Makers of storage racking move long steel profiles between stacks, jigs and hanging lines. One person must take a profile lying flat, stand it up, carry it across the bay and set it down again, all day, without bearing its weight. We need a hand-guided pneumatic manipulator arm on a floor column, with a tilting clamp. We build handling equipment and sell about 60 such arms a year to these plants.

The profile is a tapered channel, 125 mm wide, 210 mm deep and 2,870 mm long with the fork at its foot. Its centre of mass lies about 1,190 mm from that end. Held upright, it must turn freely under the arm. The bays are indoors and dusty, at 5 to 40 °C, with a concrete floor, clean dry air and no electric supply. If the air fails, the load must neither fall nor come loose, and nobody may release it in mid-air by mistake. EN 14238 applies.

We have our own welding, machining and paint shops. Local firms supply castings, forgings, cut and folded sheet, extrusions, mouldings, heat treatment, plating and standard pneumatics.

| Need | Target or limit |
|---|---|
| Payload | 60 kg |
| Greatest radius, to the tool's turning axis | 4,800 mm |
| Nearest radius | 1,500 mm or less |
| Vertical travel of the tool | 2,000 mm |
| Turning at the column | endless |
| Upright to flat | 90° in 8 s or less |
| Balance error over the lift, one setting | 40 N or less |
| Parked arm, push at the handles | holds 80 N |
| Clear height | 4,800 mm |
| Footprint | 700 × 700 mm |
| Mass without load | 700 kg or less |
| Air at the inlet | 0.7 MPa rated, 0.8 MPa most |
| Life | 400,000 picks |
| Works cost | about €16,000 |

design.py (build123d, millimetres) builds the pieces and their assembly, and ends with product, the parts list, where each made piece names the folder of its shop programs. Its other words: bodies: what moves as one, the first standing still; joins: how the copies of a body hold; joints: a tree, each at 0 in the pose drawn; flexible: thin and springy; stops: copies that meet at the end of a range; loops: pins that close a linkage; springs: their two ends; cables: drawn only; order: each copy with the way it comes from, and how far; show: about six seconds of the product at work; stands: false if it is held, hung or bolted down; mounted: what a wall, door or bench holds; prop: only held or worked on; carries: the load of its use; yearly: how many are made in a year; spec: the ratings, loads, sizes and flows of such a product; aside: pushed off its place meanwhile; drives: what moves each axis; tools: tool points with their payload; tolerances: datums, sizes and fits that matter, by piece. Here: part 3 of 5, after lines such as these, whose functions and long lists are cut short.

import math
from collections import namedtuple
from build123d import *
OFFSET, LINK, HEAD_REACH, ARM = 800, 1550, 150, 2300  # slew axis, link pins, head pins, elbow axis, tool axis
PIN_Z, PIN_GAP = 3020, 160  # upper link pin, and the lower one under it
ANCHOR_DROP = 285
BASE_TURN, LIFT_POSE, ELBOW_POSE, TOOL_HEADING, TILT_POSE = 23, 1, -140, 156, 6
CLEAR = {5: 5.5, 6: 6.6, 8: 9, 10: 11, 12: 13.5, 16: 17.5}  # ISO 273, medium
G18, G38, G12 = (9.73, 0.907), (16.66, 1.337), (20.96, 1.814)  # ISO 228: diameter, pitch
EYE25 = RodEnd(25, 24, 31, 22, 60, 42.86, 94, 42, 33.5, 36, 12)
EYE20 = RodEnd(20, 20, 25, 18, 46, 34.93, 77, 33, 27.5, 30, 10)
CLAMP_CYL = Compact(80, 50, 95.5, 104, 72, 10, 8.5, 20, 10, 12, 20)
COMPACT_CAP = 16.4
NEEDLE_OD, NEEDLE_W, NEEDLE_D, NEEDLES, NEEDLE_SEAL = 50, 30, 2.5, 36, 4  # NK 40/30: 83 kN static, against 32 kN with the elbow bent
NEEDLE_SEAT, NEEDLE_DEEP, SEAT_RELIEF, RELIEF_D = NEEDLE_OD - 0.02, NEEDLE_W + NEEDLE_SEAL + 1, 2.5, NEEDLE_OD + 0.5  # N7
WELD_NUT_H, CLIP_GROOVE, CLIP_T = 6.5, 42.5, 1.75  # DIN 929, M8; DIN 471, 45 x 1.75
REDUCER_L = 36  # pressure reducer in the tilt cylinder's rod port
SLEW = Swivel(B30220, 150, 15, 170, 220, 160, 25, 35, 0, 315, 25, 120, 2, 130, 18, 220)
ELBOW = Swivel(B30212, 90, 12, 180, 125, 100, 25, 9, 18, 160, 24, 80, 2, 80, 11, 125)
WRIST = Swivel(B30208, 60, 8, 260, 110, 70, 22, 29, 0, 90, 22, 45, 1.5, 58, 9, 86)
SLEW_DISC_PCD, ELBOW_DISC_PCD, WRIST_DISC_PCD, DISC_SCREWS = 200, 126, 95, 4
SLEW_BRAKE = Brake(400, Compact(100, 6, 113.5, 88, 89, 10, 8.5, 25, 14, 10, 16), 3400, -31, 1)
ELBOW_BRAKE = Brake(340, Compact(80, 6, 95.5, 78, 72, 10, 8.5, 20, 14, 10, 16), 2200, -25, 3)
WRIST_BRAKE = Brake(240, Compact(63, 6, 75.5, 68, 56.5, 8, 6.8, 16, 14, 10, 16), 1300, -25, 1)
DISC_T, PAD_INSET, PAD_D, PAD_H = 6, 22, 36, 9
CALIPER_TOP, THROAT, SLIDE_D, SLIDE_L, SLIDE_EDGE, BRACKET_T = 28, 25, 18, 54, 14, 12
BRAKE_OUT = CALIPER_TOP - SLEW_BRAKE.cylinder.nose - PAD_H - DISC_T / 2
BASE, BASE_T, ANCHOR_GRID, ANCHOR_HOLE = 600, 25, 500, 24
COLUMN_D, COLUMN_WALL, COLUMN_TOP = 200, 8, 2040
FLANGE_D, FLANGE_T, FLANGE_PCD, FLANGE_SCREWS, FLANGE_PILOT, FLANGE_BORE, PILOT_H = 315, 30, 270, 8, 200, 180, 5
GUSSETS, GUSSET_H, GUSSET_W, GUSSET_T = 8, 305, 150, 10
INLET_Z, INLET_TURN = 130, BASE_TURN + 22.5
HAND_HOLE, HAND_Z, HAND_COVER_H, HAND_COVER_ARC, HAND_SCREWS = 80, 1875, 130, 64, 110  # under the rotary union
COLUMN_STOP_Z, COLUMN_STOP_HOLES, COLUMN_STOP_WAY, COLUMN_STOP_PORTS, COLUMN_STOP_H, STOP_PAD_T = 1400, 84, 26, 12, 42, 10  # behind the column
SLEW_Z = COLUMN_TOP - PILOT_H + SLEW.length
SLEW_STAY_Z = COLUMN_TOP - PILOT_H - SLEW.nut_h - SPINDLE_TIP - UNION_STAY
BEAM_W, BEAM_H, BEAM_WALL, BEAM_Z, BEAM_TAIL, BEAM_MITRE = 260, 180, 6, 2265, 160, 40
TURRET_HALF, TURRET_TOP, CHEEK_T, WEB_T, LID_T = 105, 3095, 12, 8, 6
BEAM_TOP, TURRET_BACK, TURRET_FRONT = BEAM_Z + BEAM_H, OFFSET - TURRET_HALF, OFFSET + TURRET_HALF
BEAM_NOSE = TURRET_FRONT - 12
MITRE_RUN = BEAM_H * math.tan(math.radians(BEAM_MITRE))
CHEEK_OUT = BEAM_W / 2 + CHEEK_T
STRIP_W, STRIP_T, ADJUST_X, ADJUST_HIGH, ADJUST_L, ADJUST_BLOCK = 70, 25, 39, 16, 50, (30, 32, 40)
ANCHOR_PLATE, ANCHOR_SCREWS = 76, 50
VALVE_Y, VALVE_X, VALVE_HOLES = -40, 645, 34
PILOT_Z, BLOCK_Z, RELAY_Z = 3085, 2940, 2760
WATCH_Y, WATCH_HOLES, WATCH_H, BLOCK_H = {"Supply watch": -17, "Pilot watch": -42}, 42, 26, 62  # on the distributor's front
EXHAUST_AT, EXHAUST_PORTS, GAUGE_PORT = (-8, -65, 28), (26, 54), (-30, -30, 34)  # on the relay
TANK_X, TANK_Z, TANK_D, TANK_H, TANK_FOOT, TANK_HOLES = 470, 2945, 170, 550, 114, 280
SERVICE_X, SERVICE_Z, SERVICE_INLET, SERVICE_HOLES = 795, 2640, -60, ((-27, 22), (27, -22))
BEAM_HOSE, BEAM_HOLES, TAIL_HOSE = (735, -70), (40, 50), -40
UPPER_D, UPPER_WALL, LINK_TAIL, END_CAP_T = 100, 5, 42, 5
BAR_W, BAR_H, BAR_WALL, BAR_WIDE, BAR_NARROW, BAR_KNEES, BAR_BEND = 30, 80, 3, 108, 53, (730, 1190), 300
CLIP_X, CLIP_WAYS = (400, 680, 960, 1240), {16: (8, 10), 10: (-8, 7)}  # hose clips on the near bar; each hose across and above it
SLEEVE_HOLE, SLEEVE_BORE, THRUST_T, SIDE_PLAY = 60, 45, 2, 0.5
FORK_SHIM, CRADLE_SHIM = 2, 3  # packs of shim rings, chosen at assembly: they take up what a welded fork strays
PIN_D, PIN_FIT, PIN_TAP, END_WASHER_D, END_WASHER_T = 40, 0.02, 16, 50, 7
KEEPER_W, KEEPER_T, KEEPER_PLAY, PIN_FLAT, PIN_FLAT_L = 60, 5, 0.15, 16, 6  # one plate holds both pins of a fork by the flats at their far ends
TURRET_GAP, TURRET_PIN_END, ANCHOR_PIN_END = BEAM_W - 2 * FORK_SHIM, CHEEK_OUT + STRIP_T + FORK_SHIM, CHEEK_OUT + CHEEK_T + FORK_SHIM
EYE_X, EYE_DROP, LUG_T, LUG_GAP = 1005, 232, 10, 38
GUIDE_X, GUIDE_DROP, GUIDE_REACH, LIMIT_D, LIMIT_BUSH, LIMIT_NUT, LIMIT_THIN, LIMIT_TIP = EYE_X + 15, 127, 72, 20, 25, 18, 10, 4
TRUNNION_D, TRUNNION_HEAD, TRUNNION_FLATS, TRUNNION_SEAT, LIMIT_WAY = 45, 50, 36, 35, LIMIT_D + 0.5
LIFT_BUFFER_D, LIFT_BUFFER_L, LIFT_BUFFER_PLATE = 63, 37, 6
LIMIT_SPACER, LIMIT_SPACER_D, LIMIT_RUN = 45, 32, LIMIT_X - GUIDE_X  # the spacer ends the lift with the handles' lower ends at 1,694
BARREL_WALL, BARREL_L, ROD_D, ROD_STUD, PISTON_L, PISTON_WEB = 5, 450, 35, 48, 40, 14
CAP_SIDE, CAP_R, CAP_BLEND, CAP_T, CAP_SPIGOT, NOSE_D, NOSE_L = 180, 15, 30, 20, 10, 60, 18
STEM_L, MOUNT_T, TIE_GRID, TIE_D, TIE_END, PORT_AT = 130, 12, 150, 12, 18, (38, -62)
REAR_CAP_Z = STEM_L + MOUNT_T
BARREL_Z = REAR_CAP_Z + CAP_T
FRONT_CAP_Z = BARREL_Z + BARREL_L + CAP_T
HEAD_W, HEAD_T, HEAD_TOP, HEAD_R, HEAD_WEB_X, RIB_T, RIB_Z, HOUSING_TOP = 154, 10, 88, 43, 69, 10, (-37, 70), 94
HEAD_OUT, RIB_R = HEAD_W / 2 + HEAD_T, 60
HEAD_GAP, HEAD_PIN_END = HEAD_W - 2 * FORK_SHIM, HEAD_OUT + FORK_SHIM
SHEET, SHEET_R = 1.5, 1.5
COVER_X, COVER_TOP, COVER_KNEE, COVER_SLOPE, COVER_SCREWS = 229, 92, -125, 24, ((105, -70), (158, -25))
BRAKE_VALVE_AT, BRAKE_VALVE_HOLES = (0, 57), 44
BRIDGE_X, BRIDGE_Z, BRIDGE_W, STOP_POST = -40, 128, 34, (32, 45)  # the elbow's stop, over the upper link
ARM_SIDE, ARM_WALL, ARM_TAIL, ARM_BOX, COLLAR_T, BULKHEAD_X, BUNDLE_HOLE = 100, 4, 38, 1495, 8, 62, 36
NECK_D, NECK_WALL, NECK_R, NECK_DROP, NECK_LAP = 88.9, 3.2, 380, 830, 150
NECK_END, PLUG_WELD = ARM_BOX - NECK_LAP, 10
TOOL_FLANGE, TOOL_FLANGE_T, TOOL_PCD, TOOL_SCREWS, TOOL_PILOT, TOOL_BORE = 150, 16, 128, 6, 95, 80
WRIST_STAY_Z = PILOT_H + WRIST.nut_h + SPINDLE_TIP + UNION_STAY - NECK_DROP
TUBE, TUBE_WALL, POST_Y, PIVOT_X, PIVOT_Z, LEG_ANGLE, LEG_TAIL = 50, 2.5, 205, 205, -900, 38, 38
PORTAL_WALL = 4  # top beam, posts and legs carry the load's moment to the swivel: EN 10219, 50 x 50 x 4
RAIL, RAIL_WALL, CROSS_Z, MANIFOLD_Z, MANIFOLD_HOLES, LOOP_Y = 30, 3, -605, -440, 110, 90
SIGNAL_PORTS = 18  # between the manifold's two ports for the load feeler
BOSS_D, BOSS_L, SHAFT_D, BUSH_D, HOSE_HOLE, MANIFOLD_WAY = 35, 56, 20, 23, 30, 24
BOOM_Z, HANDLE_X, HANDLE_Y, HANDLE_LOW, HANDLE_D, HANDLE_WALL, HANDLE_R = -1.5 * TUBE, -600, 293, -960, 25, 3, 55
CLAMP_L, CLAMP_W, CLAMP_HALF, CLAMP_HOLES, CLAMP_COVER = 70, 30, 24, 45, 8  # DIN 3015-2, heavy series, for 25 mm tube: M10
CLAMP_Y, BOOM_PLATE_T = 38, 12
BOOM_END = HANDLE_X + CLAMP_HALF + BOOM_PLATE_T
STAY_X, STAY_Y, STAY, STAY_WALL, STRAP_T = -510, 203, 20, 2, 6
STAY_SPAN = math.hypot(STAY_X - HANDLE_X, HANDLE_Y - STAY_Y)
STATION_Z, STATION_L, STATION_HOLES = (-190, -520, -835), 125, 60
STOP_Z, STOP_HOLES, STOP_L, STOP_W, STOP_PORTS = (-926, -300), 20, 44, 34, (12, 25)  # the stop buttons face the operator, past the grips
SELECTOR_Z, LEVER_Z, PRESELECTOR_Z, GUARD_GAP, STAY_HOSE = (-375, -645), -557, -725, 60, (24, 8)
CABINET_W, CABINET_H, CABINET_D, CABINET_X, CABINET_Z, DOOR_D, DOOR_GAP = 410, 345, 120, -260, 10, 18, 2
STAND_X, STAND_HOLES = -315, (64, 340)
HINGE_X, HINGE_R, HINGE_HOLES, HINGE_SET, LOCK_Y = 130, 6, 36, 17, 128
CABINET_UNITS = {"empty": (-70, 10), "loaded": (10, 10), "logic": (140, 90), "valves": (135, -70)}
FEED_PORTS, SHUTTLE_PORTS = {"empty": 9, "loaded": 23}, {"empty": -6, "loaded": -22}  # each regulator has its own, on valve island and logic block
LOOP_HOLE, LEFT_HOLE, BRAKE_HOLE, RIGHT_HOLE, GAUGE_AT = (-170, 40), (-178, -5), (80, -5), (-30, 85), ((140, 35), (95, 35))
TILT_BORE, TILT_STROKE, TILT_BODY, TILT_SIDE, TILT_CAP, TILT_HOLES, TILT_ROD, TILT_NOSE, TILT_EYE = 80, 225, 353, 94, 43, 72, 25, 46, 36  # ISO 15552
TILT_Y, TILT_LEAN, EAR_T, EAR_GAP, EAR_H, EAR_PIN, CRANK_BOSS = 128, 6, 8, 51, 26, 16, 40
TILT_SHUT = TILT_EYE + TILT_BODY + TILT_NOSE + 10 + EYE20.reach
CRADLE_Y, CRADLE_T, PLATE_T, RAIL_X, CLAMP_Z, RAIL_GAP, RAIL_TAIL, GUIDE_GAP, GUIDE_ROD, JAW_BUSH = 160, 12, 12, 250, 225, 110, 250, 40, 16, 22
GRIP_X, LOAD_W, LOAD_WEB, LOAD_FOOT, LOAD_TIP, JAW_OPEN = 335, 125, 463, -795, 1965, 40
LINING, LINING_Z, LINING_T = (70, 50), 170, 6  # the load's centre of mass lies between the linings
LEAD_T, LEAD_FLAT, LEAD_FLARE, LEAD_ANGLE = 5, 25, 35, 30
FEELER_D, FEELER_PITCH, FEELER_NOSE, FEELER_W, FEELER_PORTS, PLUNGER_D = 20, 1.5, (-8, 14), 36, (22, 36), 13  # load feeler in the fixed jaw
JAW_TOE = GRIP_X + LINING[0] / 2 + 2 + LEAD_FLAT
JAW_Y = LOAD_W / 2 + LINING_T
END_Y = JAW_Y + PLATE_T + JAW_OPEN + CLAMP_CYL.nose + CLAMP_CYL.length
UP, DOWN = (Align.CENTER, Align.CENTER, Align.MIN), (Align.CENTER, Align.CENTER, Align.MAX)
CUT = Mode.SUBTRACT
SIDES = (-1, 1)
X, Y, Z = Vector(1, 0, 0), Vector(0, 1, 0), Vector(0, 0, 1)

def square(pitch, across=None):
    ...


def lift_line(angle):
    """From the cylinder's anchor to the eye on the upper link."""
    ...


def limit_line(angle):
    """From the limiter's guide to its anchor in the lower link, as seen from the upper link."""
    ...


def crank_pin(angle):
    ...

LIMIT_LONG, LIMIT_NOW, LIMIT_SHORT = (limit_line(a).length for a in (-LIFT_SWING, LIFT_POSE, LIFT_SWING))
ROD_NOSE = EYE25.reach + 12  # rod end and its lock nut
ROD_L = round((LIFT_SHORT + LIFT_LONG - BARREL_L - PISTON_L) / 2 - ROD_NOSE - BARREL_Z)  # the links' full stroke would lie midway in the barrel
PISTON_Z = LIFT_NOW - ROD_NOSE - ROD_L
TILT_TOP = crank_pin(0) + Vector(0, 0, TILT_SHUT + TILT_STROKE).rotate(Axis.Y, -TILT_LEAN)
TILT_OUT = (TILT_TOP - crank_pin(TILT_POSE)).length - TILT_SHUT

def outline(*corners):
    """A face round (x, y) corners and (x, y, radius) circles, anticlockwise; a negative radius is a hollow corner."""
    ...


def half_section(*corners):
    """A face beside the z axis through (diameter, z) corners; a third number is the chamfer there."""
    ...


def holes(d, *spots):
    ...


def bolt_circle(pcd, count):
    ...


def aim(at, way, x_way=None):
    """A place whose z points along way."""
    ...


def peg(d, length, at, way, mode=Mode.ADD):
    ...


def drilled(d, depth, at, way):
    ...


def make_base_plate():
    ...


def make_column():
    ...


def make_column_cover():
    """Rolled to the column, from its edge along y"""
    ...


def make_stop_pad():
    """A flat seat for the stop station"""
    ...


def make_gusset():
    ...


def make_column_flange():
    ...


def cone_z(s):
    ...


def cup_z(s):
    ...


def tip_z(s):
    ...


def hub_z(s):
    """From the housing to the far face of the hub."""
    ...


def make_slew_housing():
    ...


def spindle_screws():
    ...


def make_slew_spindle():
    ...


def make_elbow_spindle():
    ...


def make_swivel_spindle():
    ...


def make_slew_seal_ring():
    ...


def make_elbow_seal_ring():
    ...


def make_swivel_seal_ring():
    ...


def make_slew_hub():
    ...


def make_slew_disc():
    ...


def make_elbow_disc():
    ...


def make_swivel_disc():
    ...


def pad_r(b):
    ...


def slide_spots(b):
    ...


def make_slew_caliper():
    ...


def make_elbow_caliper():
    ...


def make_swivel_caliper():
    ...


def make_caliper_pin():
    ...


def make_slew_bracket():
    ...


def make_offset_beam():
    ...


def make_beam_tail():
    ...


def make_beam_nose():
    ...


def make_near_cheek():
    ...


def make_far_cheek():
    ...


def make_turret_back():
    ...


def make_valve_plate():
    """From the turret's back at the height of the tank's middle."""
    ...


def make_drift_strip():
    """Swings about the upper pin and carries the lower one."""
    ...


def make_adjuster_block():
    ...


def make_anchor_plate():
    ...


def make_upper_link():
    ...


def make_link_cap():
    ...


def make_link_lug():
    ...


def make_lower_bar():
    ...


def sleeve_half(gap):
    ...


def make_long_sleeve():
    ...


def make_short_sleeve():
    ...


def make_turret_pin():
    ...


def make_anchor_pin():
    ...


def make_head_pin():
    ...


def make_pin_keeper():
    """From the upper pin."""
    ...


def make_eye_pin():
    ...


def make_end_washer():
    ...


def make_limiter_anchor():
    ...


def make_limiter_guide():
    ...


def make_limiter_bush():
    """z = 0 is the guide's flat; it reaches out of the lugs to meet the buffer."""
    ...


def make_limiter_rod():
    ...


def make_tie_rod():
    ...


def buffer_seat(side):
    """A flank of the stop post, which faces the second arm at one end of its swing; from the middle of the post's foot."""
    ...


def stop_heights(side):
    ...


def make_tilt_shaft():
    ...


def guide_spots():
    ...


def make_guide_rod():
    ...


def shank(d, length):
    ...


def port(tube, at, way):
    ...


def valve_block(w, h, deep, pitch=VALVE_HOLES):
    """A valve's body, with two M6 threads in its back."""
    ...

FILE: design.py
def make_load_feeler():
    """z = 0 is the jaw's back."""
    tip, shoulder = FEELER_NOSE
    with BuildPart() as valve:
        with Locations((0, 0, shoulder)):
            Box(FEELER_W, 26, 30, align=UP)
        peg(FEELER_D, shoulder - tip, (0, 0, tip), Z)
        drilled(PLUNGER_D + 0.1, shoulder - tip, (0, 0, tip), Z)
        for z in FEELER_PORTS:
            port(4, (-FEELER_W / 2, 0, z), -X)
    return valve.part


def make_feeler_plunger():
    roller = 6 - PLATE_T - LINING_T
    with BuildPart() as plunger:
        peg(PLUNGER_D, 24, (0, 0, roller - 2), Z)
        peg(12, 4, (0, -2, roller), Y)
    return plunger.part


def make_brake_valve():
    with BuildPart() as valve:
        Box(66, 54, 24, align=UP)
        chamfer(valve.edges().filter_by(Axis.Z), 5)
        port(10, (33, -14, 13), X)
        port(6, (0, 10, 24), Z)
        with Locations(*[(side * BRAKE_VALVE_HOLES / 2, 0) for side in SIDES]):
            Hole(CLEAR[6] / 2)
    return valve.part


def make_valve_island():
    with BuildPart() as island:
        valve_block(120, 70, 30)
        with Locations(*[(x, 0, 30) for x in (-42, -14, 14, 42)]):
            Box(24, 90, 34, align=UP)
        port(16, (-60, -10, 16), -X)
        for y in FEED_PORTS.values():
            port(6, (-60, y, 16), -X)
        port(13, (0, 35, 14), Y)
    return island.part


def make_logic_block():
    with BuildPart() as logic:
        valve_block(110, 70, 26)
        with Locations(*[(x, y, 26) for x in (-36, 0, 36) for y in (-17, 17)]):
            Box(30, 28, 30, align=UP)
        port(13, (-5, -35, 14), -Y)
        for y in SHUTTLE_PORTS.values():
            port(6, (-55, y, 14), -X)
    return logic.part


def make_gauge():
    with BuildPart() as gauge:
        peg(G18[0], 12, (0, 0, 0), -Z)
        revolve(half_section((0, 0), (39, 0), (39, 14, 1), (35, 14), (35, 12), (0, 12)))
    return gauge.part


def make_tool_manifold():
    with BuildPart() as block:
        Box(36, MANIFOLD_HOLES + 20, 24, align=UP)
        drilled(26, 18, (0, 0, 0), Z)
        for y in (-39, -19, 19, 39):
            port(8, (0, y, 24), Z)
        for side in SIDES:
            port(4, (side * SIGNAL_PORTS / 2, 0, 24), Z)
        with Locations(*[(0, side * MANIFOLD_HOLES / 2) for side in SIDES]):
            Hole(CLEAR[6] / 2)
    return block.part


def make_angle_connector():
    with BuildPart() as connector:
        revolve(half_section((0, 0), (0, -8), (HOSE_HOLE - 1, -8), (HOSE_HOLE + 0.8, -PORTAL_WALL), (HOSE_HOLE - 0.2, -PORTAL_WALL), (HOSE_HOLE - 0.2, 0)))
        peg(36, 34, (0, 0, 0), Z)
        peg(30, 36, (0, 0, 18), Y)
        drilled(24.4, 36, (0, 0, 18), Y)
        drilled(27, 39, (0, 0, -8), Z)
    return connector.part


def make_button_station():
    """x runs along the stay."""
    with BuildPart() as station:
        with Locations((0, 14, 0)):
            Box(STATION_L, 74, 42, align=UP)
        fillet(station.edges().filter_by(Axis.Z), 5)
        for side in SIDES:
            peg(36, 20, (side * 22, 4, 42), Z)  # guard collar
            drilled(31, 14, (side * 22, 4, 48), Z)
            peg(25, 16, (side * 22, 4, 42), Z)
            drilled(6, 12, (side * STATION_HOLES / 2, 0, 0), Z)
    return station.part


def make_selector():
    with BuildPart() as selector:
        valve_block(56, 40, 36)
        peg(28, 10, (0, 0, 36), Z)
        with Locations((0, 0, 46)):
            Box(28, 7, 12, align=UP)
    return selector.part


def mushroom(z):
    revolve(half_section((0, z), (24, z), (24, z + 14), (40, z + 14), (40, z + 24, 4), (0, z + 24)))


def make_stop_button():
    with BuildPart() as button:
        valve_block(STOP_L, STOP_W, 34, STOP_HOLES)
        mushroom(34)
        for z in STOP_PORTS:
            port(4, (0, STOP_W / 2, z), Y)
    return button.part


def make_stop_station():
    with BuildPart() as station:
        Box(56, COLUMN_STOP_HOLES + 20, COLUMN_STOP_H, align=UP)
        fillet(station.edges().filter_by(Axis.Z), 5)
        mushroom(COLUMN_STOP_H)
        for side in SIDES:
            port(4, (side * COLUMN_STOP_PORTS / 2, 0, 0), -Z)
            drilled(CLEAR[6], COLUMN_STOP_H, (0, side * COLUMN_STOP_HOLES / 2, 0), Z)
    return station.part


def make_lever_valve():
    with BuildPart() as valve:
        valve_block(48, 40, 42)
        peg(12, 40, (0, -20, 22), -Y)
        peg(24, 125, (0, -55, 22), -Y)
    return valve.part


def make_preselector():
    with BuildPart() as unit:
        valve_block(60, 50, 24)
        drum = half_section((0, -45), (70, -45, 3), (70, -16), (67, -16), (67, -13), (70, -13), (70, 45, 3), (0, 45))
        add(Solid.revolve(drum, 360, Axis.Z).moved(aim((0, 0, 56), X)))
    return unit.part


def make_hinge_leaf(knuckles, wide, screws=()):
    """Its pin runs along x; the leaf lies towards -z."""
    with BuildPart() as leaf:
        with Locations((0, HINGE_R, -HINGE_R - 0.5)):
            Box(60, 2, wide, align=(Align.CENTER, Align.MAX, Align.MAX))
        for x in screws:
            drilled(CLEAR[6], HINGE_R, (x, 0, -HINGE_SET), Y)
        for x in knuckles:
            peg(2 * HINGE_R - 0.4, 19.6, (x - 9.8, 0, 0), X)
            with Locations((x, HINGE_R, -1.5)):
                Box(19.6, 2, HINGE_R, align=(Align.CENTER, Align.MAX, Align.MAX))
        if screws:
            peg(6, 70, (-29.5, 0, 0), X)
            peg(2 * HINGE_R - 1, 3, (29.8, 0, 0), X)  # disc springs, and the nut that sets them
            peg(10, 5, (32.8, 0, 0), X)
        else:
            drilled(6.1, 60, (-30, 0, 0), X)
    return leaf.part


def make_lock_housing():
    with BuildPart() as housing:
        revolve(half_section((14.1, -24), (22, -24), (22, 0), (28, 0), (28, 5, 1.5), (18.2, 5), (18.2, 0), (14.1, 0)))
    return housing.part


def make_lock_insert():
    with BuildPart() as insert:
        revolve(half_section((0, -28), (14, -28), (14, 0), (18, 0), (18, 4), (0, 4)))
        with Locations((0, 0, 4)):
            Box(2.5, 20, 5, mode=CUT)
        drilled(6, 12, (0, 0, -28), Z)
    return insert.part


def make_lock_cam():
    with BuildPart() as cam:
        with BuildSketch():
            add(outline((0, 0, 10), (0, 26, 9)))
            holes(6.2, (0, 0))
        extrude(amount=3)
    return cam.part


def make_rack_arm():
    """The load: a tapered channel with a fork at its foot."""
    foot, tip, wall = LOAD_FOOT, LOAD_TIP, 5
    with BuildPart() as arm:
        with BuildSketch(Plane.XZ):
            add(outline((LOAD_WEB - 210, foot), (LOAD_WEB, foot), (LOAD_WEB, tip), (LOAD_WEB - 105, tip)))
        extrude(amount=LOAD_W / 2, both=True)
        with Locations((LOAD_WEB - wall, 0, foot)):
            Box(300, LOAD_W - 2 * wall, tip - foot, align=(Align.MAX, Align.CENTER, Align.MIN), mode=CUT)
        with Locations((LOAD_WEB + 20, 0, foot)):
            Box(260, 170, 8, align=(Align.MAX, Align.CENTER, Align.MAX))
        with Locations(*[(LOAD_WEB + 20, side * 85, foot) for side in SIDES]):
            Box(370, 8, 110, align=(Align.MAX, Align.CENTER, Align.MAX))
    return arm.part


def make_brake_pad():
    with BuildPart() as pad:
        shank(10, 11)
        revolve(half_section((0, 0), (PAD_D - 0.2, 0, 0.5), (PAD_D - 0.2, PAD_H, 0.5), (0, PAD_H)))
    return pad.part


# ---- Where each copy stands, and on which body ----
PLACES = {}


def place(name, body, frame, *spots):
    PLACES.setdefault(name, []).extend((body, frame * spot) for spot in spots or [Pos()])


def upright(y, x=0, z=0):
    """A plate in the xz plane, from y towards -y."""
    return Pos(x, y, z) * Rot(90, 0, 0)


def both_sides(gap, thick, x=0, z=0):
    return [upright(-gap / 2, x, z), upright(gap / 2 + thick, x, z)]


def outward(y, x=0, z=0):
    return [aim((x, side * y, z), Y * side, X) for side in SIDES]


def along(at, way):
    """A cylinder's place: z along its rod, y along its pins."""
    return aim(at, way, Y.cross(way))


WORLD, FLIP = Pos(), Rot(180, 0, 0)
TURRET = Pos(OFFSET, 0, PIN_Z)
UPPER = TURRET * Rot(0, -LIFT_POSE, 0)
LOWER = TURRET * Pos(0, 0, -PIN_GAP) * Rot(0, -LIFT_POSE, 0)
HEAD = Pos((UPPER * Pos(LINK, 0, 0)).position)
CYLINDER = TURRET * along((0, 0, -ANCHOR_DROP), lift_line(LIFT_POSE))
LIMITER = UPPER * along((GUIDE_X, 0, -GUIDE_DROP), limit_line(LIFT_POSE))
SLEW_AT = Pos(0, 0, SLEW_Z) * FLIP
ELBOW_AT = HEAD * Pos(HEAD_REACH, 0, HOUSING_TOP) * Rot(0, 0, ELBOW_POSE) * FLIP
SECOND = ELBOW_AT * FLIP * Pos(0, 0, hub_z(ELBOW) + ARM_SIDE / 2)
WRIST_AT = SECOND * Pos(ARM, 0, PILOT_H - NECK_DROP - WRIST.length)
TOOL = WRIST_AT * Pos(0, 0, -hub_z(WRIST)) * Rot(0, 0, TOOL_HEADING - ELBOW_POSE)
PIVOT = TOOL * Pos(PIVOT_X, 0, PIVOT_Z)
CRADLE = PIVOT * Rot(0, TILT_POSE, 0)
CLAMP = CRADLE * Pos(0, 0, CLAMP_Z)
TILTER = PIVOT * along(TILT_TOP + Y * TILT_Y, crank_pin(TILT_POSE) - TILT_TOP)
CABINET = TOOL * aim((CABINET_X, 0, CABINET_Z + CABINET_H / 2), -X, -Y)
HINGES = CABINET * Pos(0, -CABINET_H / 2 - HINGE_R, CABINET_D + DOOR_GAP / 2)
LOCK = CABINET * Pos(0, LOCK_Y, CABINET_D + DOOR_GAP + DOOR_D)
RIGHT, LEFT = (TOOL * Pos(STAY_X, side * STAY_Y) * Rot(0, 0, side * 135) for side in SIDES)
BRAKES = (("Slew", SLEW_BRAKE, aim((-pad_r(SLEW_BRAKE), 0, SLEW_Z + DISC_T / 2), -Z, -X), "turret"),
          ("Elbow", ELBOW_BRAKE, HEAD * aim((HEAD_REACH, -pad_r(ELBOW_BRAKE), HOUSING_TOP + ELBOW.neck - DISC_T / 2), -Z, -Y), "head"),
          ("Swivel", WRIST_BRAKE, TOOL * Pos(pad_r(WRIST_BRAKE), 0, hub_z(WRIST) - DISC_T / 2), "tool"))

# Column
place("Base plate", "column", Rot(0, 0, BASE_TURN))
place("Floor anchor", "column", Rot(0, 0, BASE_TURN), *[Pos(*spot, BASE_T + 4) for spot in square(ANCHOR_GRID)])
place("Column", "column", Rot(0, 0, INLET_TURN))
place("Gusset", "column", Rot(0, 0, BASE_TURN), *[Rot(0, 0, 360 * k / GUSSETS) * upright(GUSSET_T / 2, COLUMN_D / 2, BASE_T) for k in range(GUSSETS)])
place("Column flange", "column", Pos(0, 0, COLUMN_TOP - FLANGE_T))
place("Flange screw", "column", Pos(0, 0, COLUMN_TOP - FLANGE_T) * FLIP, *map(Pos, bolt_circle(FLANGE_PCD, FLANGE_SCREWS)))
place("Inlet valve", "column", Rot(0, 0, INLET_TURN), aim((COLUMN_D / 2, 0, INLET_Z), X, Z))
place("Slew union screw", "column", Rot(0, 0, INLET_TURN), aim((COLUMN_D / 2, 0, SLEW_STAY_Z), X))
HAND = Rot(0, 0, INLET_TURN) * aim((0, 0, HAND_Z), -Y, X)
place("Column cover", "column", HAND, Rot(0, HAND_COVER_ARC / 2, 0) * Pos(0, 0, -COLUMN_D / 2 - SHEET))
place("Column cover screw", "column", HAND, *[Pos(0, side * HAND_SCREWS / 2, -COLUMN_D / 2 - SHEET) * FLIP for side in SIDES])
COLUMN_STOP = Rot(0, 0, INLET_TURN) * aim((0, COLUMN_D / 2 + STOP_PAD_T, COLUMN_STOP_Z), Y, -X)
place("Stop pad", "column", COLUMN_STOP, Pos(0, 0, -STOP_PAD_T))
place("Stop station", "column", COLUMN_STOP)
place("Stop station screw", "column", COLUMN_STOP, *[Pos(0, side * COLUMN_STOP_HOLES / 2, COLUMN_STOP_H) for side in SIDES])

# Swivels and their brakes
SWIVELS = (("Slew", SLEW, SLEW_AT, "column", "turret"), ("Elbow", ELBOW, ELBOW_AT, "head", "second arm"), ("Swivel", WRIST, WRIST_AT, "second arm", "tool"))
for word, s, frame, still, turning in SWIVELS:
    bearings = Pos(0, 0, cup_z(s)) * FLIP, Pos(0, 0, s.length - cup_z(s))
    housing = frame * Rot(0, 0, ELBOW_POSE if s is ELBOW else 0)
    place(f"{word} housing", still, housing)
    place(f"{word} bearing cup", still, frame, *bearings)
    place(f"{word} bearing cone", turning, frame, *bearings)
    place(f"{word} seal", still, frame, Pos(), Pos(0, 0, s.length) * FLIP)
    place(f"{word} spindle", turning, frame)
    place(f"{word} hub", turning, frame, Pos(0, 0, -hub_z(s)))
    place(f"{word} seal ring", turning, frame, Pos(0, 0, s.length - cone_z(s)))
    place(f"{word} locknut", turning, frame, Pos(0, 0, s.length + 1))
    place("Grease nipple", still, housing, aim((s.waist / 2, 0, s.length / 2), X))
for (word, s, frame, still, turning), stay in zip(SWIVELS[::2], (-INLET_TURN, -90)):
    place(f"{word} union rotor", turning, frame, Pos(0, 0, tip_z(s)))
    place(f"{word} union body", still, frame, Pos(0, 0, tip_z(s)) * Rot(0, 0, stay))
place("Slew disc", "column", SLEW_AT * FLIP)
place("Slew disc screw", "column", SLEW_AT * FLIP * Pos(0, 0, DISC_T), *map(Pos, bolt_circle(SLEW_DISC_PCD, DISC_SCREWS)))
ELBOW_DISC_AT = ELBOW_AT * FLIP * Pos(0, 0, ELBOW.neck - DISC_T)
place("Elbow disc", "second arm", ELBOW_DISC_AT)
place("Elbow disc screw", "second arm", ELBOW_DISC_AT * FLIP, *map(Pos, bolt_circle(ELBOW_DISC_PCD, DISC_SCREWS)))
place("Spindle screw", "second arm", ELBOW_AT * Pos(0, 0, -hub_z(ELBOW)) * FLIP, *map(Pos, spindle_screws()))
place("Swivel disc", "second arm", WRIST_AT * FLIP)
place("Swivel disc screw", "second arm", WRIST_AT * FLIP * Pos(0, 0, DISC_T), *map(Pos, bolt_circle(WRIST_DISC_PCD, DISC_SCREWS)))
for word, b, frame, body in BRAKES:
    c, floating, pressing = b.cylinder, f"{word.lower()} caliper", f"{word.lower()} brake"
    cylinder = frame * Pos(0, 0, CALIPER_TOP + c.length) * Rot(0, 0, 90 if b is ELBOW_BRAKE else -90) * FLIP
    # The second arm passes over the elbow's caliper, so its bracket lies on the cylinder's side
    seat, below, turn = (CALIPER_TOP + b.gap, 0, FLIP) if b is ELBOW_BRAKE else (b.low - b.gap, BRACKET_T, WORLD)
    place(f"{word} bracket", body, frame, Pos(-pad_r(b), 0, seat - below))
    place("Caliper pin", body, frame, *[Pos(*spot, seat) * turn for spot in slide_spots(b)])
    place("Caliper screw", body, frame, *[Pos(*spot, seat) * turn * Pos(0, 0, -BRACKET_T) * FLIP for spot in slide_spots(b)])
    place(f"{word} caliper", floating, frame)
    place(f"{word} brake cylinder", floating, cylinder)
    place(f"{word} brake screw", floating, cylinder * FLIP, *map(Pos, square(c.holes)))
    place("Brake fitting", floating, cylinder, aim((c.side / 2, 0, c.length - COMPACT_CAP / 2), X, -Y if b is SLEW_BRAKE else -Z))
    place("Brake vent", floating, cylinder, aim((c.side / 2, 0, COMPACT_CAP / 2), X, Y))
    place(f"{word} brake piston", pressing, cylinder, Pos(0, 0, BRAKE_OUT))
    place("Brake pad", floating, frame, Pos(0, 0, -DISC_T / 2 - PAD_H))
    place("Brake pad", pressing, frame, Pos(0, 0, DISC_T / 2 + PAD_H) * FLIP)

# Turret
BEAM = Pos(0, 0, BEAM_Z + BEAM_H / 2)
SERVICE = upright(-CHEEK_OUT, SERVICE_X, SERVICE_Z)
TANK = Pos(TANK_X, VALVE_Y - 3, TANK_Z)
PILOT, BLOCK, RELAY = (upright(VALVE_Y, VALVE_X, z) for z in (PILOT_Z, BLOCK_Z, RELAY_Z))
place("Offset beam", "turret", BEAM)
place("Beam tail", "turret", BEAM, aim((-BEAM_TAIL - LID_T, 0, 0), X, Y))
place("Beam grommet", "turret", BEAM, aim((-BEAM_TAIL - LID_T, TAIL_HOSE, 0), -X))
place("Turret grommet", "turret", Pos(*BEAM_HOSE, BEAM_TOP))
place("Beam nose", "turret", BEAM, aim((BEAM_NOSE - MITRE_RUN / 2, 0, 0), X.rotate(Axis.Y, BEAM_MITRE), Y))
place("Near cheek", "turret", TURRET, upright(-BEAM_W / 2))
place("Far cheek", "turret", TURRET, upright(CHEEK_OUT))
place("Turret back", "turret", aim((TURRET_BACK, 0, BEAM_TOP), X, Y))
place("Valve plate", "turret", upright(VALVE_Y + WEB_T, TURRET_BACK, TANK_Z))
place("Drift strip", "turret", TURRET, *both_sides(2 * CHEEK_OUT, STRIP_T))
place("Strip washer", "turret", TURRET, *outward(CHEEK_OUT + STRIP_T, 0, -PIN_GAP / 2))
place("Strip screw", "turret", TURRET, *outward(CHEEK_OUT + STRIP_T + 3, 0, -PIN_GAP / 2))
for side, end in square(2):
    block = TURRET * aim((end * ADJUST_X, side * CHEEK_OUT, -PIN_GAP), Z * side * end, X * end)
    place("Adjuster block", "turret", block)
    place("Adjuster screw", "turret", block, aim((STRIP_W / 2 - ADJUST_X + ADJUST_L, ADJUST_HIGH, 0), X, Z))
    place("Adjuster nut", "turret", block, aim((ADJUST_BLOCK[0], ADJUST_HIGH, 0), X, Z))
place("Anchor plate", "turret", TURRET, *both_sides(2 * CHEEK_OUT, CHEEK_T, 0, -ANCHOR_DROP))
place("Anchor plate screw", "turret", TURRET, *[spot for x, z in square(ANCHOR_SCREWS) for spot in outward(CHEEK_OUT + CHEEK_T, x, z - ANCHOR_DROP)])
place("Air tank", "turret", TANK)
place("Tank head", "turret", TANK, Pos(0, 0, TANK_H / 2))
place("Drain cock", "turret", TANK, FLIP * Pos(0, 0, TANK_H / 2))
place("Tank screw", "turret", TANK, *[aim((TANK_FOOT, -3, side * TANK_HOLES / 2), -Y) for side in SIDES])
place("Service unit", "turret", SERVICE)
place("Service unit screw", "turret", SERVICE, *[Pos(*spot, 70) for spot in SERVICE_HOLES])
for name, frame in (("Regulator", PILOT), ("Distributor", BLOCK), ("Relay valve", RELAY)):
    place(name, "turret", frame)
    place("Valve screw", "turret", frame, *[Pos(side * VALVE_HOLES / 2, 0, -WEB_T) * FLIP for side in SIDES])
for name, y in WATCH_Y.items():
    place(name, "turret", BLOCK, Pos(0, y, BLOCK_H))
    place("Watch screw", "turret", BLOCK, *[Pos(side * WATCH_HOLES / 2, y, BLOCK_H + WATCH_H) for side in SIDES])
EXHAUST, SET_DOWN = RELAY * aim(EXHAUST_AT, -Y, -Z), RELAY * aim(GAUGE_PORT, -X, Y)
place("Exhaust valve", "turret", EXHAUST)
place("Exhaust throttle", "turret", EXHAUST, *[aim((18, 0, z), X, Y) for z in EXHAUST_PORTS])
place("Set-down valve", "turret", SET_DOWN)

# The five needle-bearing pivots: frame, body of the sleeve, the pin, its body and half its length
PIVOTS = ((UPPER, "upper link", "Turret pin", "turret", TURRET_PIN_END), (LOWER, "lower link", "Turret pin", "turret", TURRET_PIN_END),
          (TURRET * Pos(0, 0, -ANCHOR_DROP), "lift barrel", "Anchor pin", "turret", ANCHOR_PIN_END),
          (UPPER * Pos(LINK, 0, 0), "upper link", "Head pin", "head", HEAD_PIN_END), (LOWER * Pos(LINK, 0, 0), "lower link", "Head pin", "head", HEAD_PIN_END))
for frame, swinging, name, fork, end in PIVOTS:
    gap, keeper = TURRET_GAP if fork == "turret" else HEAD_GAP, 0 if name == "Anchor pin" else KEEPER_T
    needles = outward(sleeve_half(gap) - NEEDLE_DEEP + NEEDLE_W / 2)
    place("Long sleeve" if fork == "turret" else "Short sleeve", swinging, frame, upright(0))
    place("Needle cup", swinging, frame, *needles)
    place("Needle cage", fork, frame, *needles)
    place("Pivot seal", swinging, frame, *outward(sleeve_half(gap) - NEEDLE_SEAL - 0.5))
    place("Thrust washer", fork, frame, *outward(gap / 2 - THRUST_T))
    place("Side shim", fork, frame, *outward(gap / 2))
    place("End shim", fork, frame, *outward(end - FORK_SHIM))
    middle = Pos(frame.position + Y * keeper / 2)
    place(name, fork, middle, upright(0))
    place("End washer", fork, middle, *outward(end + keeper / 2))
    place("Pin screw", fork, middle, *outward(end + keeper / 2 + END_WASHER_T))
place("Pin keeper", "turret", TURRET, upright(TURRET_PIN_END + KEEPER_T))
place("Pin keeper", "head", HEAD, upright(HEAD_PIN_END + KEEPER_T))
EYE = UPPER * Pos(EYE_X, 0, -EYE_DROP)
for name, body, frame, end in (("Eye pin", "upper link", EYE, LUG_GAP / 2 + LUG_T), ("Tilt shaft", "tool", PIVOT, POST_Y + BOSS_L / 2 + CRADLE_SHIM)):
    place(name, body, frame, upright(0))
    place("End washer", body, frame, *outward(end))
    place("Pin screw", body, frame, *outward(end + END_WASHER_T))

# Links and limiter
place("Upper link", "upper link", UPPER)
place("Link cap", "upper link", UPPER, aim((-LINK_TAIL, 0, 0), -X), aim((LINK + LINK_TAIL, 0, 0), X))
place("Link lug", "upper link", EYE, *both_sides(LUG_GAP, LUG_T))
place("Eye shim", "upper link", EYE, *outward(EYE25.ball_w / 2))
place("Lift rod end ball", "upper link", EYE)
for name, body, z, grip in (("Limiter guide", "limiter guide", 0, LUG_GAP + 2 * LUG_T), ("Limiter anchor", "limiter rod", LIMIT_NOW, 2 * BAR_NARROW + BAR_W)):
    place(name, body, LIMITER, aim((0, 0, z), Y, Z))
    place("Limiter circlip", body, LIMITER, aim((0, grip / 2 + 1.05, z), Y, Z))
place("Limiter bush", "limiter guide", LIMITER, *[end * Pos(0, 0, TRUNNION_FLATS / 2) for end in (WORLD, FLIP)])
place("Limiter rod", "limiter rod", LIMITER, Pos(0, 0, LIMIT_NOW + TRUNNION_FLATS / 2 + LIMIT_TIP))
STOPS = Pos(0, 0, LIMIT_NOW - LIMIT_SHORT - LIMIT_SPACER + GUIDE_REACH), Pos(0, 0, LIMIT_NOW - LIMIT_LONG - GUIDE_REACH) * FLIP
place("Lift buffer", "limiter rod", LIMITER, *STOPS)
place("Limiter spacer", "limiter rod", LIMITER, STOPS[0] * Pos(0, 0, LIFT_BUFFER_L))
place("Stop nut", "limiter rod", LIMITER, STOPS[0] * Pos(0, 0, LIFT_BUFFER_L + LIMIT_SPACER), STOPS[1] * Pos(0, 0, LIFT_BUFFER_L))
place("Thin nut", "limiter rod", LIMITER, STOPS[1] * Pos(0, 0, LIFT_BUFFER_L + LIMIT_NUT))
place("Lower bar", "lower link", LOWER, FLIP, Pos())
BAR_SLOPE = (BAR_WIDE - BAR_NARROW) / (BAR_KNEES[1] - BAR_KNEES[0])
for x in CLIP_X:
    run = min(max(x, BAR_KNEES[0]), BAR_KNEES[1])
    place("Hose clip", "lower link", LOWER, aim((x, BAR_SLOPE * (run - BAR_KNEES[0]) - BAR_WIDE, BAR_H / 2), Z, (1, BAR_SLOPE if run == x else 0, 0)))
place("Bar plug", "lower link", LOWER, *[aim((x, side * y, 0), way, Y) for x, y, way in ((-LINK_TAIL, BAR_WIDE, -X), (LINK + LINK_TAIL, BAR_NARROW, X)) for side in SIDES])

# Lift cylinder
FRONT_CAP = CYLINDER * Pos(0, 0, FRONT_CAP_Z) * FLIP
place("Cylinder stem", "lift barrel", CYLINDER, upright(MOUNT_T / 2))
place("Cylinder mount", "lift barrel", CYLINDER, Pos(0, 0, STEM_L))
place("Rear cap", "lift barrel", CYLINDER, Pos(0, 0, REAR_CAP_Z))
place("Barrel", "lift barrel", CYLINDER, Pos(0, 0, BARREL_Z))
place("Front cap", "lift barrel", FRONT_CAP)
place("Cap O-ring", "lift barrel", CYLINDER, Pos(0, 0, BARREL_Z + CAP_SPIGOT / 2), Pos(0, 0, BARREL_Z + BARREL_L - CAP_SPIGOT / 2) * FLIP)
place("Rod bush", "lift barrel", FRONT_CAP, Pos(0, 0, CAP_T + CAP_SPIGOT - 30))
place("Rod wiper", "lift barrel", FRONT_CAP, Pos(0, 0, 7 - NOSE_L) * FLIP)
place("Vent silencer", "lift barrel", FRONT_CAP, Pos(PORT_AT) * FLIP)
place("Holding valve", "lift barrel", CYLINDER, Pos(*PORT_AT, REAR_CAP_Z) * Rot(0, 0, 60) * FLIP)
place("Bellows", "lift barrel", CYLINDER, Pos(0, 0, FRONT_CAP_Z + NOSE_L - 16))
place("Tie rod", "lift barrel", CYLINDER, *[Pos(*spot, STEM_L - TIE_END) for spot in square(TIE_GRID)])
TIE_ENDS = [end * Pos(spot) for end in (Pos(0, 0, STEM_L) * FLIP, Pos(0, 0, FRONT_CAP_Z)) for spot in square(TIE_GRID)]
place("Tie washer", "lift barrel", CYLINDER, *TIE_ENDS)
place("Tie nut", "lift barrel", CYLINDER, *[end * Pos(0, 0, 2.5) for end in TIE_ENDS])
for name, z in (("Piston", 0), ("Piston rod", 0), ("Rod O-ring", -6.2), ("Piston seal", -34.75), ("Guide band", -20.9), ("Rod nut", ROD_L), ("Lift rod end", ROD_L + ROD_NOSE)):
    place(name, "lift rod", CYLINDER, Pos(0, 0, PISTON_Z + z))
place("Piston nut", "lift rod", CYLINDER, Pos(0, 0, PISTON_Z - PISTON_WEB) * FLIP)

# Elbow head and second arm
BRAKE_VALVE = HEAD * upright(-HEAD_OUT, *BRAKE_VALVE_AT)
place("Head plate", "head", HEAD, *both_sides(HEAD_W, HEAD_T))
place("Head web", "head", HEAD, aim((HEAD_WEB_X, 0, 0), X, Y))
place("Head rib", "head", HEAD, *[Pos(HEAD_REACH, 0, z) for z in RIB_Z])
STOP_AT = HEAD * Pos(BRIDGE_X, 0, BRIDGE_Z + BRACKET_T)
place("Stop bridge", "head", STOP_AT, Pos(0, 0, -BRACKET_T))
place("Stop post", "head", STOP_AT)
place("Elbow buffer", "head", STOP_AT, *[Location(buffer_seat(side)) for side in SIDES])
place("Elbow cover", "head", HEAD, aim((COVER_X, 0, 0), -X, -Y))
place("Cover screw", "head", HEAD, *[spot for x, z in COVER_SCREWS for spot in outward(HEAD_OUT + SHEET, x, z)])
place("Brake valve", "head", BRAKE_VALVE)
place("Brake valve screw", "head", BRAKE_VALVE, *[Pos(side * BRAKE_VALVE_HOLES / 2, 0, 24) for side in SIDES])
place("Second arm", "second arm", SECOND)
place("Arm bulkhead", "second arm", SECOND, *[aim((x, 0, 0), X, Y) for x in (BULKHEAD_X, NECK_END - WEB_T)])
place("Arm cap", "second arm", SECOND, aim((-ARM_TAIL, 0, 0), -X, Y))
place("Arm collar", "second arm", SECOND, aim((ARM_BOX, 0, 0), X, Y))
place("Gooseneck", "second arm", SECOND)
place("Tool flange", "second arm", SECOND, Pos(ARM, 0, -NECK_DROP))
place("Tool flange screw", "second arm", SECOND * Pos(ARM, 0, TOOL_FLANGE_T - NECK_DROP), *map(Pos, bolt_circle(TOOL_PCD, TOOL_SCREWS)))
place("Weld nut", "second arm", SECOND, aim((ARM, -NECK_D / 2, WRIST_STAY_Z), -Y, Z))
place("Swivel union screw", "second arm", SECOND, aim((ARM, -NECK_D / 2 - WELD_NUT_H, WRIST_STAY_Z), -Y))

# Portal
LEGS = [PIVOT * Pos(0, side * POST_Y, 0) * Rot(0, -LEG_ANGLE, 0) for side in SIDES]
CROSS_END = POST_Y + TUBE / 2 + 20
MANIFOLD = TOOL * aim((0, TUBE / 2 + WEB_T - POST_Y, MANIFOLD_Z), Y, -X)
HANGER = PIVOT * Pos(TILT_TOP + Y * TILT_Y)
place("Top beam", "tool", TOOL, Pos(0, 0, -TUBE / 2))
place("Right post", "tool", TOOL, Pos(0, -POST_Y, 0))
place("Left post", "tool", TOOL, Pos(0, POST_Y, 0))
place("Leg", "tool", WORLD, *LEGS)
place("Pivot boss", "tool", PIVOT, *outward(POST_Y))
place("Cradle shim", "tool", PIVOT, *outward(POST_Y - BOSS_L / 2 - CRADLE_SHIM), *outward(POST_Y + BOSS_L / 2))
place("Leg plug", "tool", WORLD, *[leg * Pos(0, 0, -LEG_TAIL) * FLIP for leg in LEGS])
place("Tube plug", "tool", TOOL, aim((TUBE - 10, 0, BOOM_Z), X, Y))
place("Cross bar", "tool", TOOL, aim((-(TUBE + RAIL) / 2, -CROSS_END, CROSS_Z), Y, X))
place("Rail plug", "tool", TOOL, *outward(CROSS_END, -(TUBE + RAIL) / 2, CROSS_Z))
place("Boom", "tool", TOOL, Pos(0, 0, BOOM_Z))
place("Boom plate", "tool", TOOL, aim((BOOM_END, 0, BOOM_Z), -X, Y))
place("Cabinet stand", "tool", TOOL, Pos(STAND_X, 0, -TUBE))
place("Stand plate", "tool", TOOL, Pos(STAND_X, 0, CABINET_Z - STRAP_T))
place("Tilt bracket", "tool", TOOL, Pos(0, POST_Y, PIVOT_Z + TILT_TOP.Z + EAR_H))
place("Tilt ear", "tool", HANGER, *both_sides(EAR_GAP, EAR_T))
place("Clevis pin", "tool", HANGER, upright(-EAR_GAP / 2 - EAR_T))
place("Clevis clip", "tool", HANGER, upright(EAR_GAP / 2 + EAR_T + 1.52))
place("Manifold pad", "tool", MANIFOLD, Pos(0, 0, -WEB_T))
place("Tool manifold", "tool", MANIFOLD)
place("Manifold screw", "tool", MANIFOLD, *[Pos(0, side * MANIFOLD_HOLES / 2, 24) for side in SIDES])
place("Angle connector", "tool", TOOL, Pos(0, LOOP_Y, 0))

# Handles
place("Handle bar", "tool", TOOL, Pos(HANDLE_X, 0, 0))
place("Handle key", "tool", TOOL, upright(PLATE_T / 2, HANDLE_X, BOOM_Z))
place("Bar clamp", "tool", TOOL, *[aim((HANDLE_X, side * CLAMP_Y, BOOM_Z), way, Y) for way in (X, -X) for side in SIDES])
place("Clamp cover", "tool", TOOL, *[aim((HANDLE_X - CLAMP_HALF, side * CLAMP_Y, BOOM_Z), -X, Y) for side in SIDES])
place("Bar clamp screw", "tool", TOOL, *[aim((HANDLE_X - CLAMP_HALF - CLAMP_COVER, y, BOOM_Z + z), -X) for y, z in square(2 * CLAMP_Y, CLAMP_HOLES)])
place("Right stay", "tool", RIGHT)
place("Left stay", "tool", LEFT)
for side, frame in zip(SIDES, (RIGHT, LEFT)):
    place("Handle tab", "tool", TOOL, Pos(STAY_X, side * STAY_Y, BOOM_Z - STRAP_T / 2))
    place("Grip", "tool", frame, Pos(STAY_SPAN, 0, HANDLE_LOW))
    place("Stay insert", "tool", frame, Pos(0, 0, HANDLE_LOW))
    place("Bar insert", "tool", frame, Pos(STAY_SPAN, 0, HANDLE_LOW))
    place("Handle strap", "tool", frame, Pos(0, 0, HANDLE_LOW - STRAP_T))
    place("Strap screw", "tool", frame, *[Pos(x, 0, HANDLE_LOW - STRAP_T) * FLIP for x in (0, STAY_SPAN)])
    place("Stop button", "tool", frame, *[aim((0, side * STAY / 2, z), Y * side, Z * side) for z in stop_heights(side)])
    place("Control screw", "tool", frame, *[aim((0, -side * STAY / 2, z + end * STOP_HOLES / 2), Y * -side) for z in stop_heights(side) for end in SIDES])
for name, frame, heights, pitch, way in (("Button station", RIGHT, STATION_Z, STATION_HOLES, Z), ("Button station", LEFT, STATION_Z[::2], STATION_HOLES, -Z),
                                         ("Selector", LEFT, SELECTOR_Z, VALVE_HOLES, Z), ("Lever valve", LEFT, [LEVER_Z], VALVE_HOLES, Z), ("Preselector", RIGHT, [PRESELECTOR_Z], VALVE_HOLES, Z)):
    place(name, "tool", frame, *[aim((STAY / 2, 0, z), X, way) for z in heights])
    place("Control screw", "tool", frame, *[aim((-STAY / 2, 0, z + side * pitch / 2), -X) for z in heights for side in SIDES])
place("Lever guard", "tool", LEFT, *[Pos(0, 0, LEVER_Z + (side * GUARD_GAP - WEB_T) / 2) for side in SIDES])

# Cabinet
place("Cabinet", "tool", CABINET)
place("Lock keeper", "tool", CABINET, Pos(0, CABINET_H / 2 - SHEET, CABINET_D + DOOR_GAP + DOOR_D - 28))
place("Cabinet screw", "tool", TOOL, *[Pos(STAND_X + x, y, CABINET_Z + SHEET) for x, y in square(*STAND_HOLES)])
UNITS = {key: CABINET * Pos(*spot, SHEET) for key, spot in CABINET_UNITS.items()}
for name, frame in zip(("Regulator", "Regulator", "Logic block", "Valve island"), UNITS.values()):
    place(name, "tool", frame)
    place("Cabinet screw", "tool", frame, *[Pos(side * VALVE_HOLES / 2, 0, -SHEET) * FLIP for side in SIDES])
place("Gauge", "tool", CABINET, *[aim((-CABINET_W / 2, *spot), -X) for spot in GAUGE_AT])
place("Gauge nut", "tool", CABINET, *[aim((SHEET - CABINET_W / 2, *spot), X) for spot in GAUGE_AT])
place("Loop grommet", "tool", CABINET, Pos(LOOP_HOLE) * FLIP)
place("Grommet", "tool", CABINET, Pos(LEFT_HOLE) * FLIP, Pos(BRAKE_HOLE) * FLIP, aim((CABINET_W / 2, *RIGHT_HOLE), X))
place("Cabinet hinge leaf", "tool", HINGES, *[Pos(side * HINGE_X, 0, 0) for side in SIDES])
place("Hinge screw", "tool", HINGES, *[aim((hinge + x, HINGE_R - 2, -HINGE_SET), -Y) for hinge, x in square(2 * HINGE_X, HINGE_HOLES)])
place("Clinch nut", "tool", HINGES, *[aim((hinge + x, HINGE_R + SHEET, -HINGE_SET), Y) for hinge, x in square(2 * HINGE_X, HINGE_HOLES)])
place("Door hinge leaf", "door", HINGES, *[Pos(side * HINGE_X, 0, 0) * Rot(0, 180, 0) for side in SIDES])
place("Cabinet door", "door", LOCK, Pos(0, -LOCK_Y, 0) * Rot(0, 180, 0))
place("Lock housing", "door", LOCK)
place("Lock nut", "door", LOCK, Pos(0, 0, -SHEET) * FLIP)
place("Lock insert", "lock", LOCK)
place("Lock cam", "lock", LOCK, Pos(0, 0, -31))
place("Cam screw", "lock", LOCK, Pos(0, 0, -31) * FLIP)

# Tilt cylinder, cradle and clamp
CRANK_AT = CRADLE * Pos(crank_pin(0))
CLAMP_CYL_AT = CLAMP * aim((GRIP_X, END_Y, 0), -Y, Z)
place("Swivel flange", "tilt barrel", TILTER)
place("Swivel flange screw", "tilt barrel", TILTER, *[Pos(*spot, TILT_EYE - 11) * FLIP for spot in square(TILT_HOLES)])
place("Tilt cylinder", "tilt barrel", TILTER, Pos(0, 0, TILT_EYE))
CAP_PORT, ROD_PORT = (TILTER * aim((0, -TILT_SIDE / 2, TILT_EYE + z), -Y, X) for z in (TILT_CAP / 2, TILT_BODY - TILT_CAP / 2))
place("Tilt reducer", "tilt barrel", ROD_PORT)
place("Tilt throttle", "tilt barrel", WORLD, CAP_PORT, ROD_PORT * Pos(0, 0, REDUCER_L))
place("Tilt piston", "tilt rod", TILTER, Pos(0, 0, TILT_EYE + TILT_OUT))
place("Tilt rod nut", "tilt rod", TILTER, Pos(0, 0, TILT_EYE + TILT_BODY + TILT_NOSE + TILT_OUT))
place("Rod end", "tilt rod", TILTER, Pos(0, 0, TILT_SHUT + TILT_OUT))
place("Rod end ball", "cradle", TILTER, Pos(0, 0, TILT_SHUT + TILT_OUT))
place("Crank boss", "cradle", CRANK_AT, upright(CRADLE_Y + CRADLE_T))
place("Crank screw", "cradle", CRANK_AT, upright(TILT_Y - EYE20.ball_w / 2))
place("Cradle plate", "cradle", CRADLE, upright(-CRADLE_Y))
place("Crank plate", "cradle", CRADLE, upright(CRADLE_Y + CRADLE_T))
place("Cradle tube", "cradle", CRADLE, upright(CRADLE_Y))
place("Tilt bush", "cradle", CRADLE, *outward(CRADLE_Y + CRADLE_T))
place("Clamp rail", "cradle", CLAMP, *[upright(END_Y, RAIL_X, side * RAIL_GAP / 2) for side in SIDES])
place("Clamp rail plug", "cradle", CLAMP, *[upright(-RAIL_TAIL, RAIL_X, side * RAIL_GAP / 2) for side in SIDES])
place("Fixed jaw", "cradle", CLAMP, upright(-JAW_Y))
FEELER = CLAMP * upright(-JAW_Y - PLATE_T, GRIP_X)
place("Load feeler", "cradle", FEELER)
place("Feeler plunger", "cradle", FEELER)
place("Feeler nut", "cradle", FEELER)
place("Clamp end plate", "cradle", CLAMP, upright(END_Y + PLATE_T))
for x, z in guide_spots():
    rod, half = CLAMP * Pos(x, (END_Y - JAW_Y) / 2, z), (END_Y + JAW_Y) / 2 + PLATE_T
    place("Guide rod", "cradle", rod, upright(0))
    place("Guide washer", "cradle", rod, *outward(half))
    place("Guide screw", "cradle", rod, *outward(half + 2))
place("Clamp cylinder", "cradle", CLAMP_CYL_AT)
place("Clamp cylinder screw", "cradle", CLAMP_CYL_AT, *[Pos(*spot, -PLATE_T) * FLIP for spot in square(CLAMP_CYL.holes)])
place("Clamp fitting", "cradle", CLAMP_CYL_AT, *[aim((CLAMP_CYL.side / 2, 0, z), X, Y) for z in (COMPACT_CAP / 2, CLAMP_CYL.length - COMPACT_CAP / 2)])
place("Jaw lining", "cradle", CLAMP, *[aim((GRIP_X, -JAW_Y, side * LINING_Z), Y, X) for side in SIDES])
place("Jaw lining", "jaw", CLAMP, *[upright(JAW_Y, GRIP_X, side * LINING_Z) for side in SIDES])
for body, side in zip(("cradle", "jaw"), SIDES):
    place("Jaw lead", body, CLAMP, *[aim((JAW_TOE, side * (JAW_Y - LEAD_T), end * LINING_Z), Y * side, X) for end in SIDES])
place("Moving jaw", "jaw", CLAMP, upright(JAW_Y + PLATE_T))
place("Jaw bush", "jaw", CLAMP, *[aim((x, JAW_Y + PLATE_T, z), Y) for x, z in guide_spots()])
place("Jaw screw", "jaw", CLAMP, upright(JAW_Y, GRIP_X))
place("Clamp piston", "jaw", CLAMP_CYL_AT, Pos(0, 0, JAW_OPEN))
place("Rack arm", "cradle", CRADLE)


def copies(name, piece):
    return [spot * piece for _, spot in PLACES[name]]


if __name__ == "__main__":
    assembly = Compound(children=[
        *copies("Base plate", make_base_plate()),  # Base plate
        *copies("Column", make_column()),  # Column
        *copies("Gusset", make_gusset()),  # Gusset
        *copies("Column flange", make_column_flange()),  # Column flange
        *copies("Column cover", make_column_cover()),  # Column cover
        *copies("Stop pad", make_stop_pad()),  # Stop pad
        *copies("Slew housing", make_slew_housing()),  # Slew housing
        *copies("Slew hub", make_slew_hub()),  # Slew hub
        *copies("Slew bracket", make_slew_bracket()),  # Slew bracket
        *copies("Offset beam", make_offset_beam()),  # Offset beam
        *copies("Beam tail", make_beam_tail()),  # Beam tail
        *copies("Beam nose", make_beam_nose()),  # Beam nose
        *copies("Near cheek", make_near_cheek()),  # Near cheek
        *copies("Far cheek", make_far_cheek()),  # Far cheek
        *copies("Turret back", make_turret_back()),  # Turret back
        *copies("Valve plate", make_valve_plate()),  # Valve plate
        *copies("Adjuster block", make_adjuster_block()),  # Adjuster block
        *copies("Slew spindle", make_slew_spindle()),  # Slew spindle
        *copies("Elbow spindle", make_elbow_spindle()),  # Elbow spindle
        *copies("Swivel spindle", make_swivel_spindle()),  # Swivel spindle
        *copies("Slew seal ring", make_slew_seal_ring()),  # Slew seal ring
        *copies("Elbow seal ring", make_elbow_seal_ring()),  # Elbow seal ring
        *copies("Swivel seal ring", make_swivel_seal_ring()),  # Swivel seal ring
        *copies("Slew disc", make_slew_disc()),  # Slew disc
        *copies("Swivel disc", make_swivel_disc()),  # Swivel disc
        *copies("Drift strip", make_drift_strip()),  # Drift strip
        *copies("Elbow disc", make_elbow_disc()),  # Elbow disc
        *copies("Anchor plate", make_anchor_plate()),  # Anchor plate
        *copies("Slew caliper", make_slew_caliper()),  # Slew caliper
        *copies("Elbow caliper", make_elbow_caliper()),  # Elbow caliper
        *copies("Swivel caliper", make_swivel_caliper()),  # Swivel caliper
        *copies("Caliper pin", make_caliper_pin()),  # Caliper pin
        *copies("Upper link", make_upper_link()),  # Upper link
        *copies("Link cap", make_link_cap()),  # Link cap
        *copies("Link lug", make_link_lug()),  # Link lug
        *copies("Lower bar", make_lower_bar()),  # Lower bar
        *copies("Long sleeve", make_long_sleeve()),  # Long sleeve
        *copies("Short sleeve", make_short_sleeve()),  # Short sleeve
        *copies("Turret pin", make_turret_pin()),  # Turret pin
        *copies("Anchor pin", make_anchor_pin()),  # Anchor pin
        *copies("Head pin", make_head_pin()),  # Head pin
        *copies("Pin keeper", make_pin_keeper()),  # Pin keeper
        *copies("Eye pin", make_eye_pin()),  # Eye pin
        *copies("Tilt shaft", make_tilt_shaft()),  # Tilt shaft
        *copies("Guide rod", make_guide_rod()),  # Guide rod
        *copies("End washer", make_end_washer()),  # End washer
        *copies("Tie rod", make_tie_rod()),  # Tie rod
        *copies("Limiter guide", make_limiter_guide()),  # Limiter guide
        *copies("Limiter anchor", make_limiter_anchor()),  # Limiter anchor
        *copies("Limiter bush", make_limiter_bush()),  # Limiter bush
        *copies("Limiter rod", make_limiter_rod()),  # Limiter rod
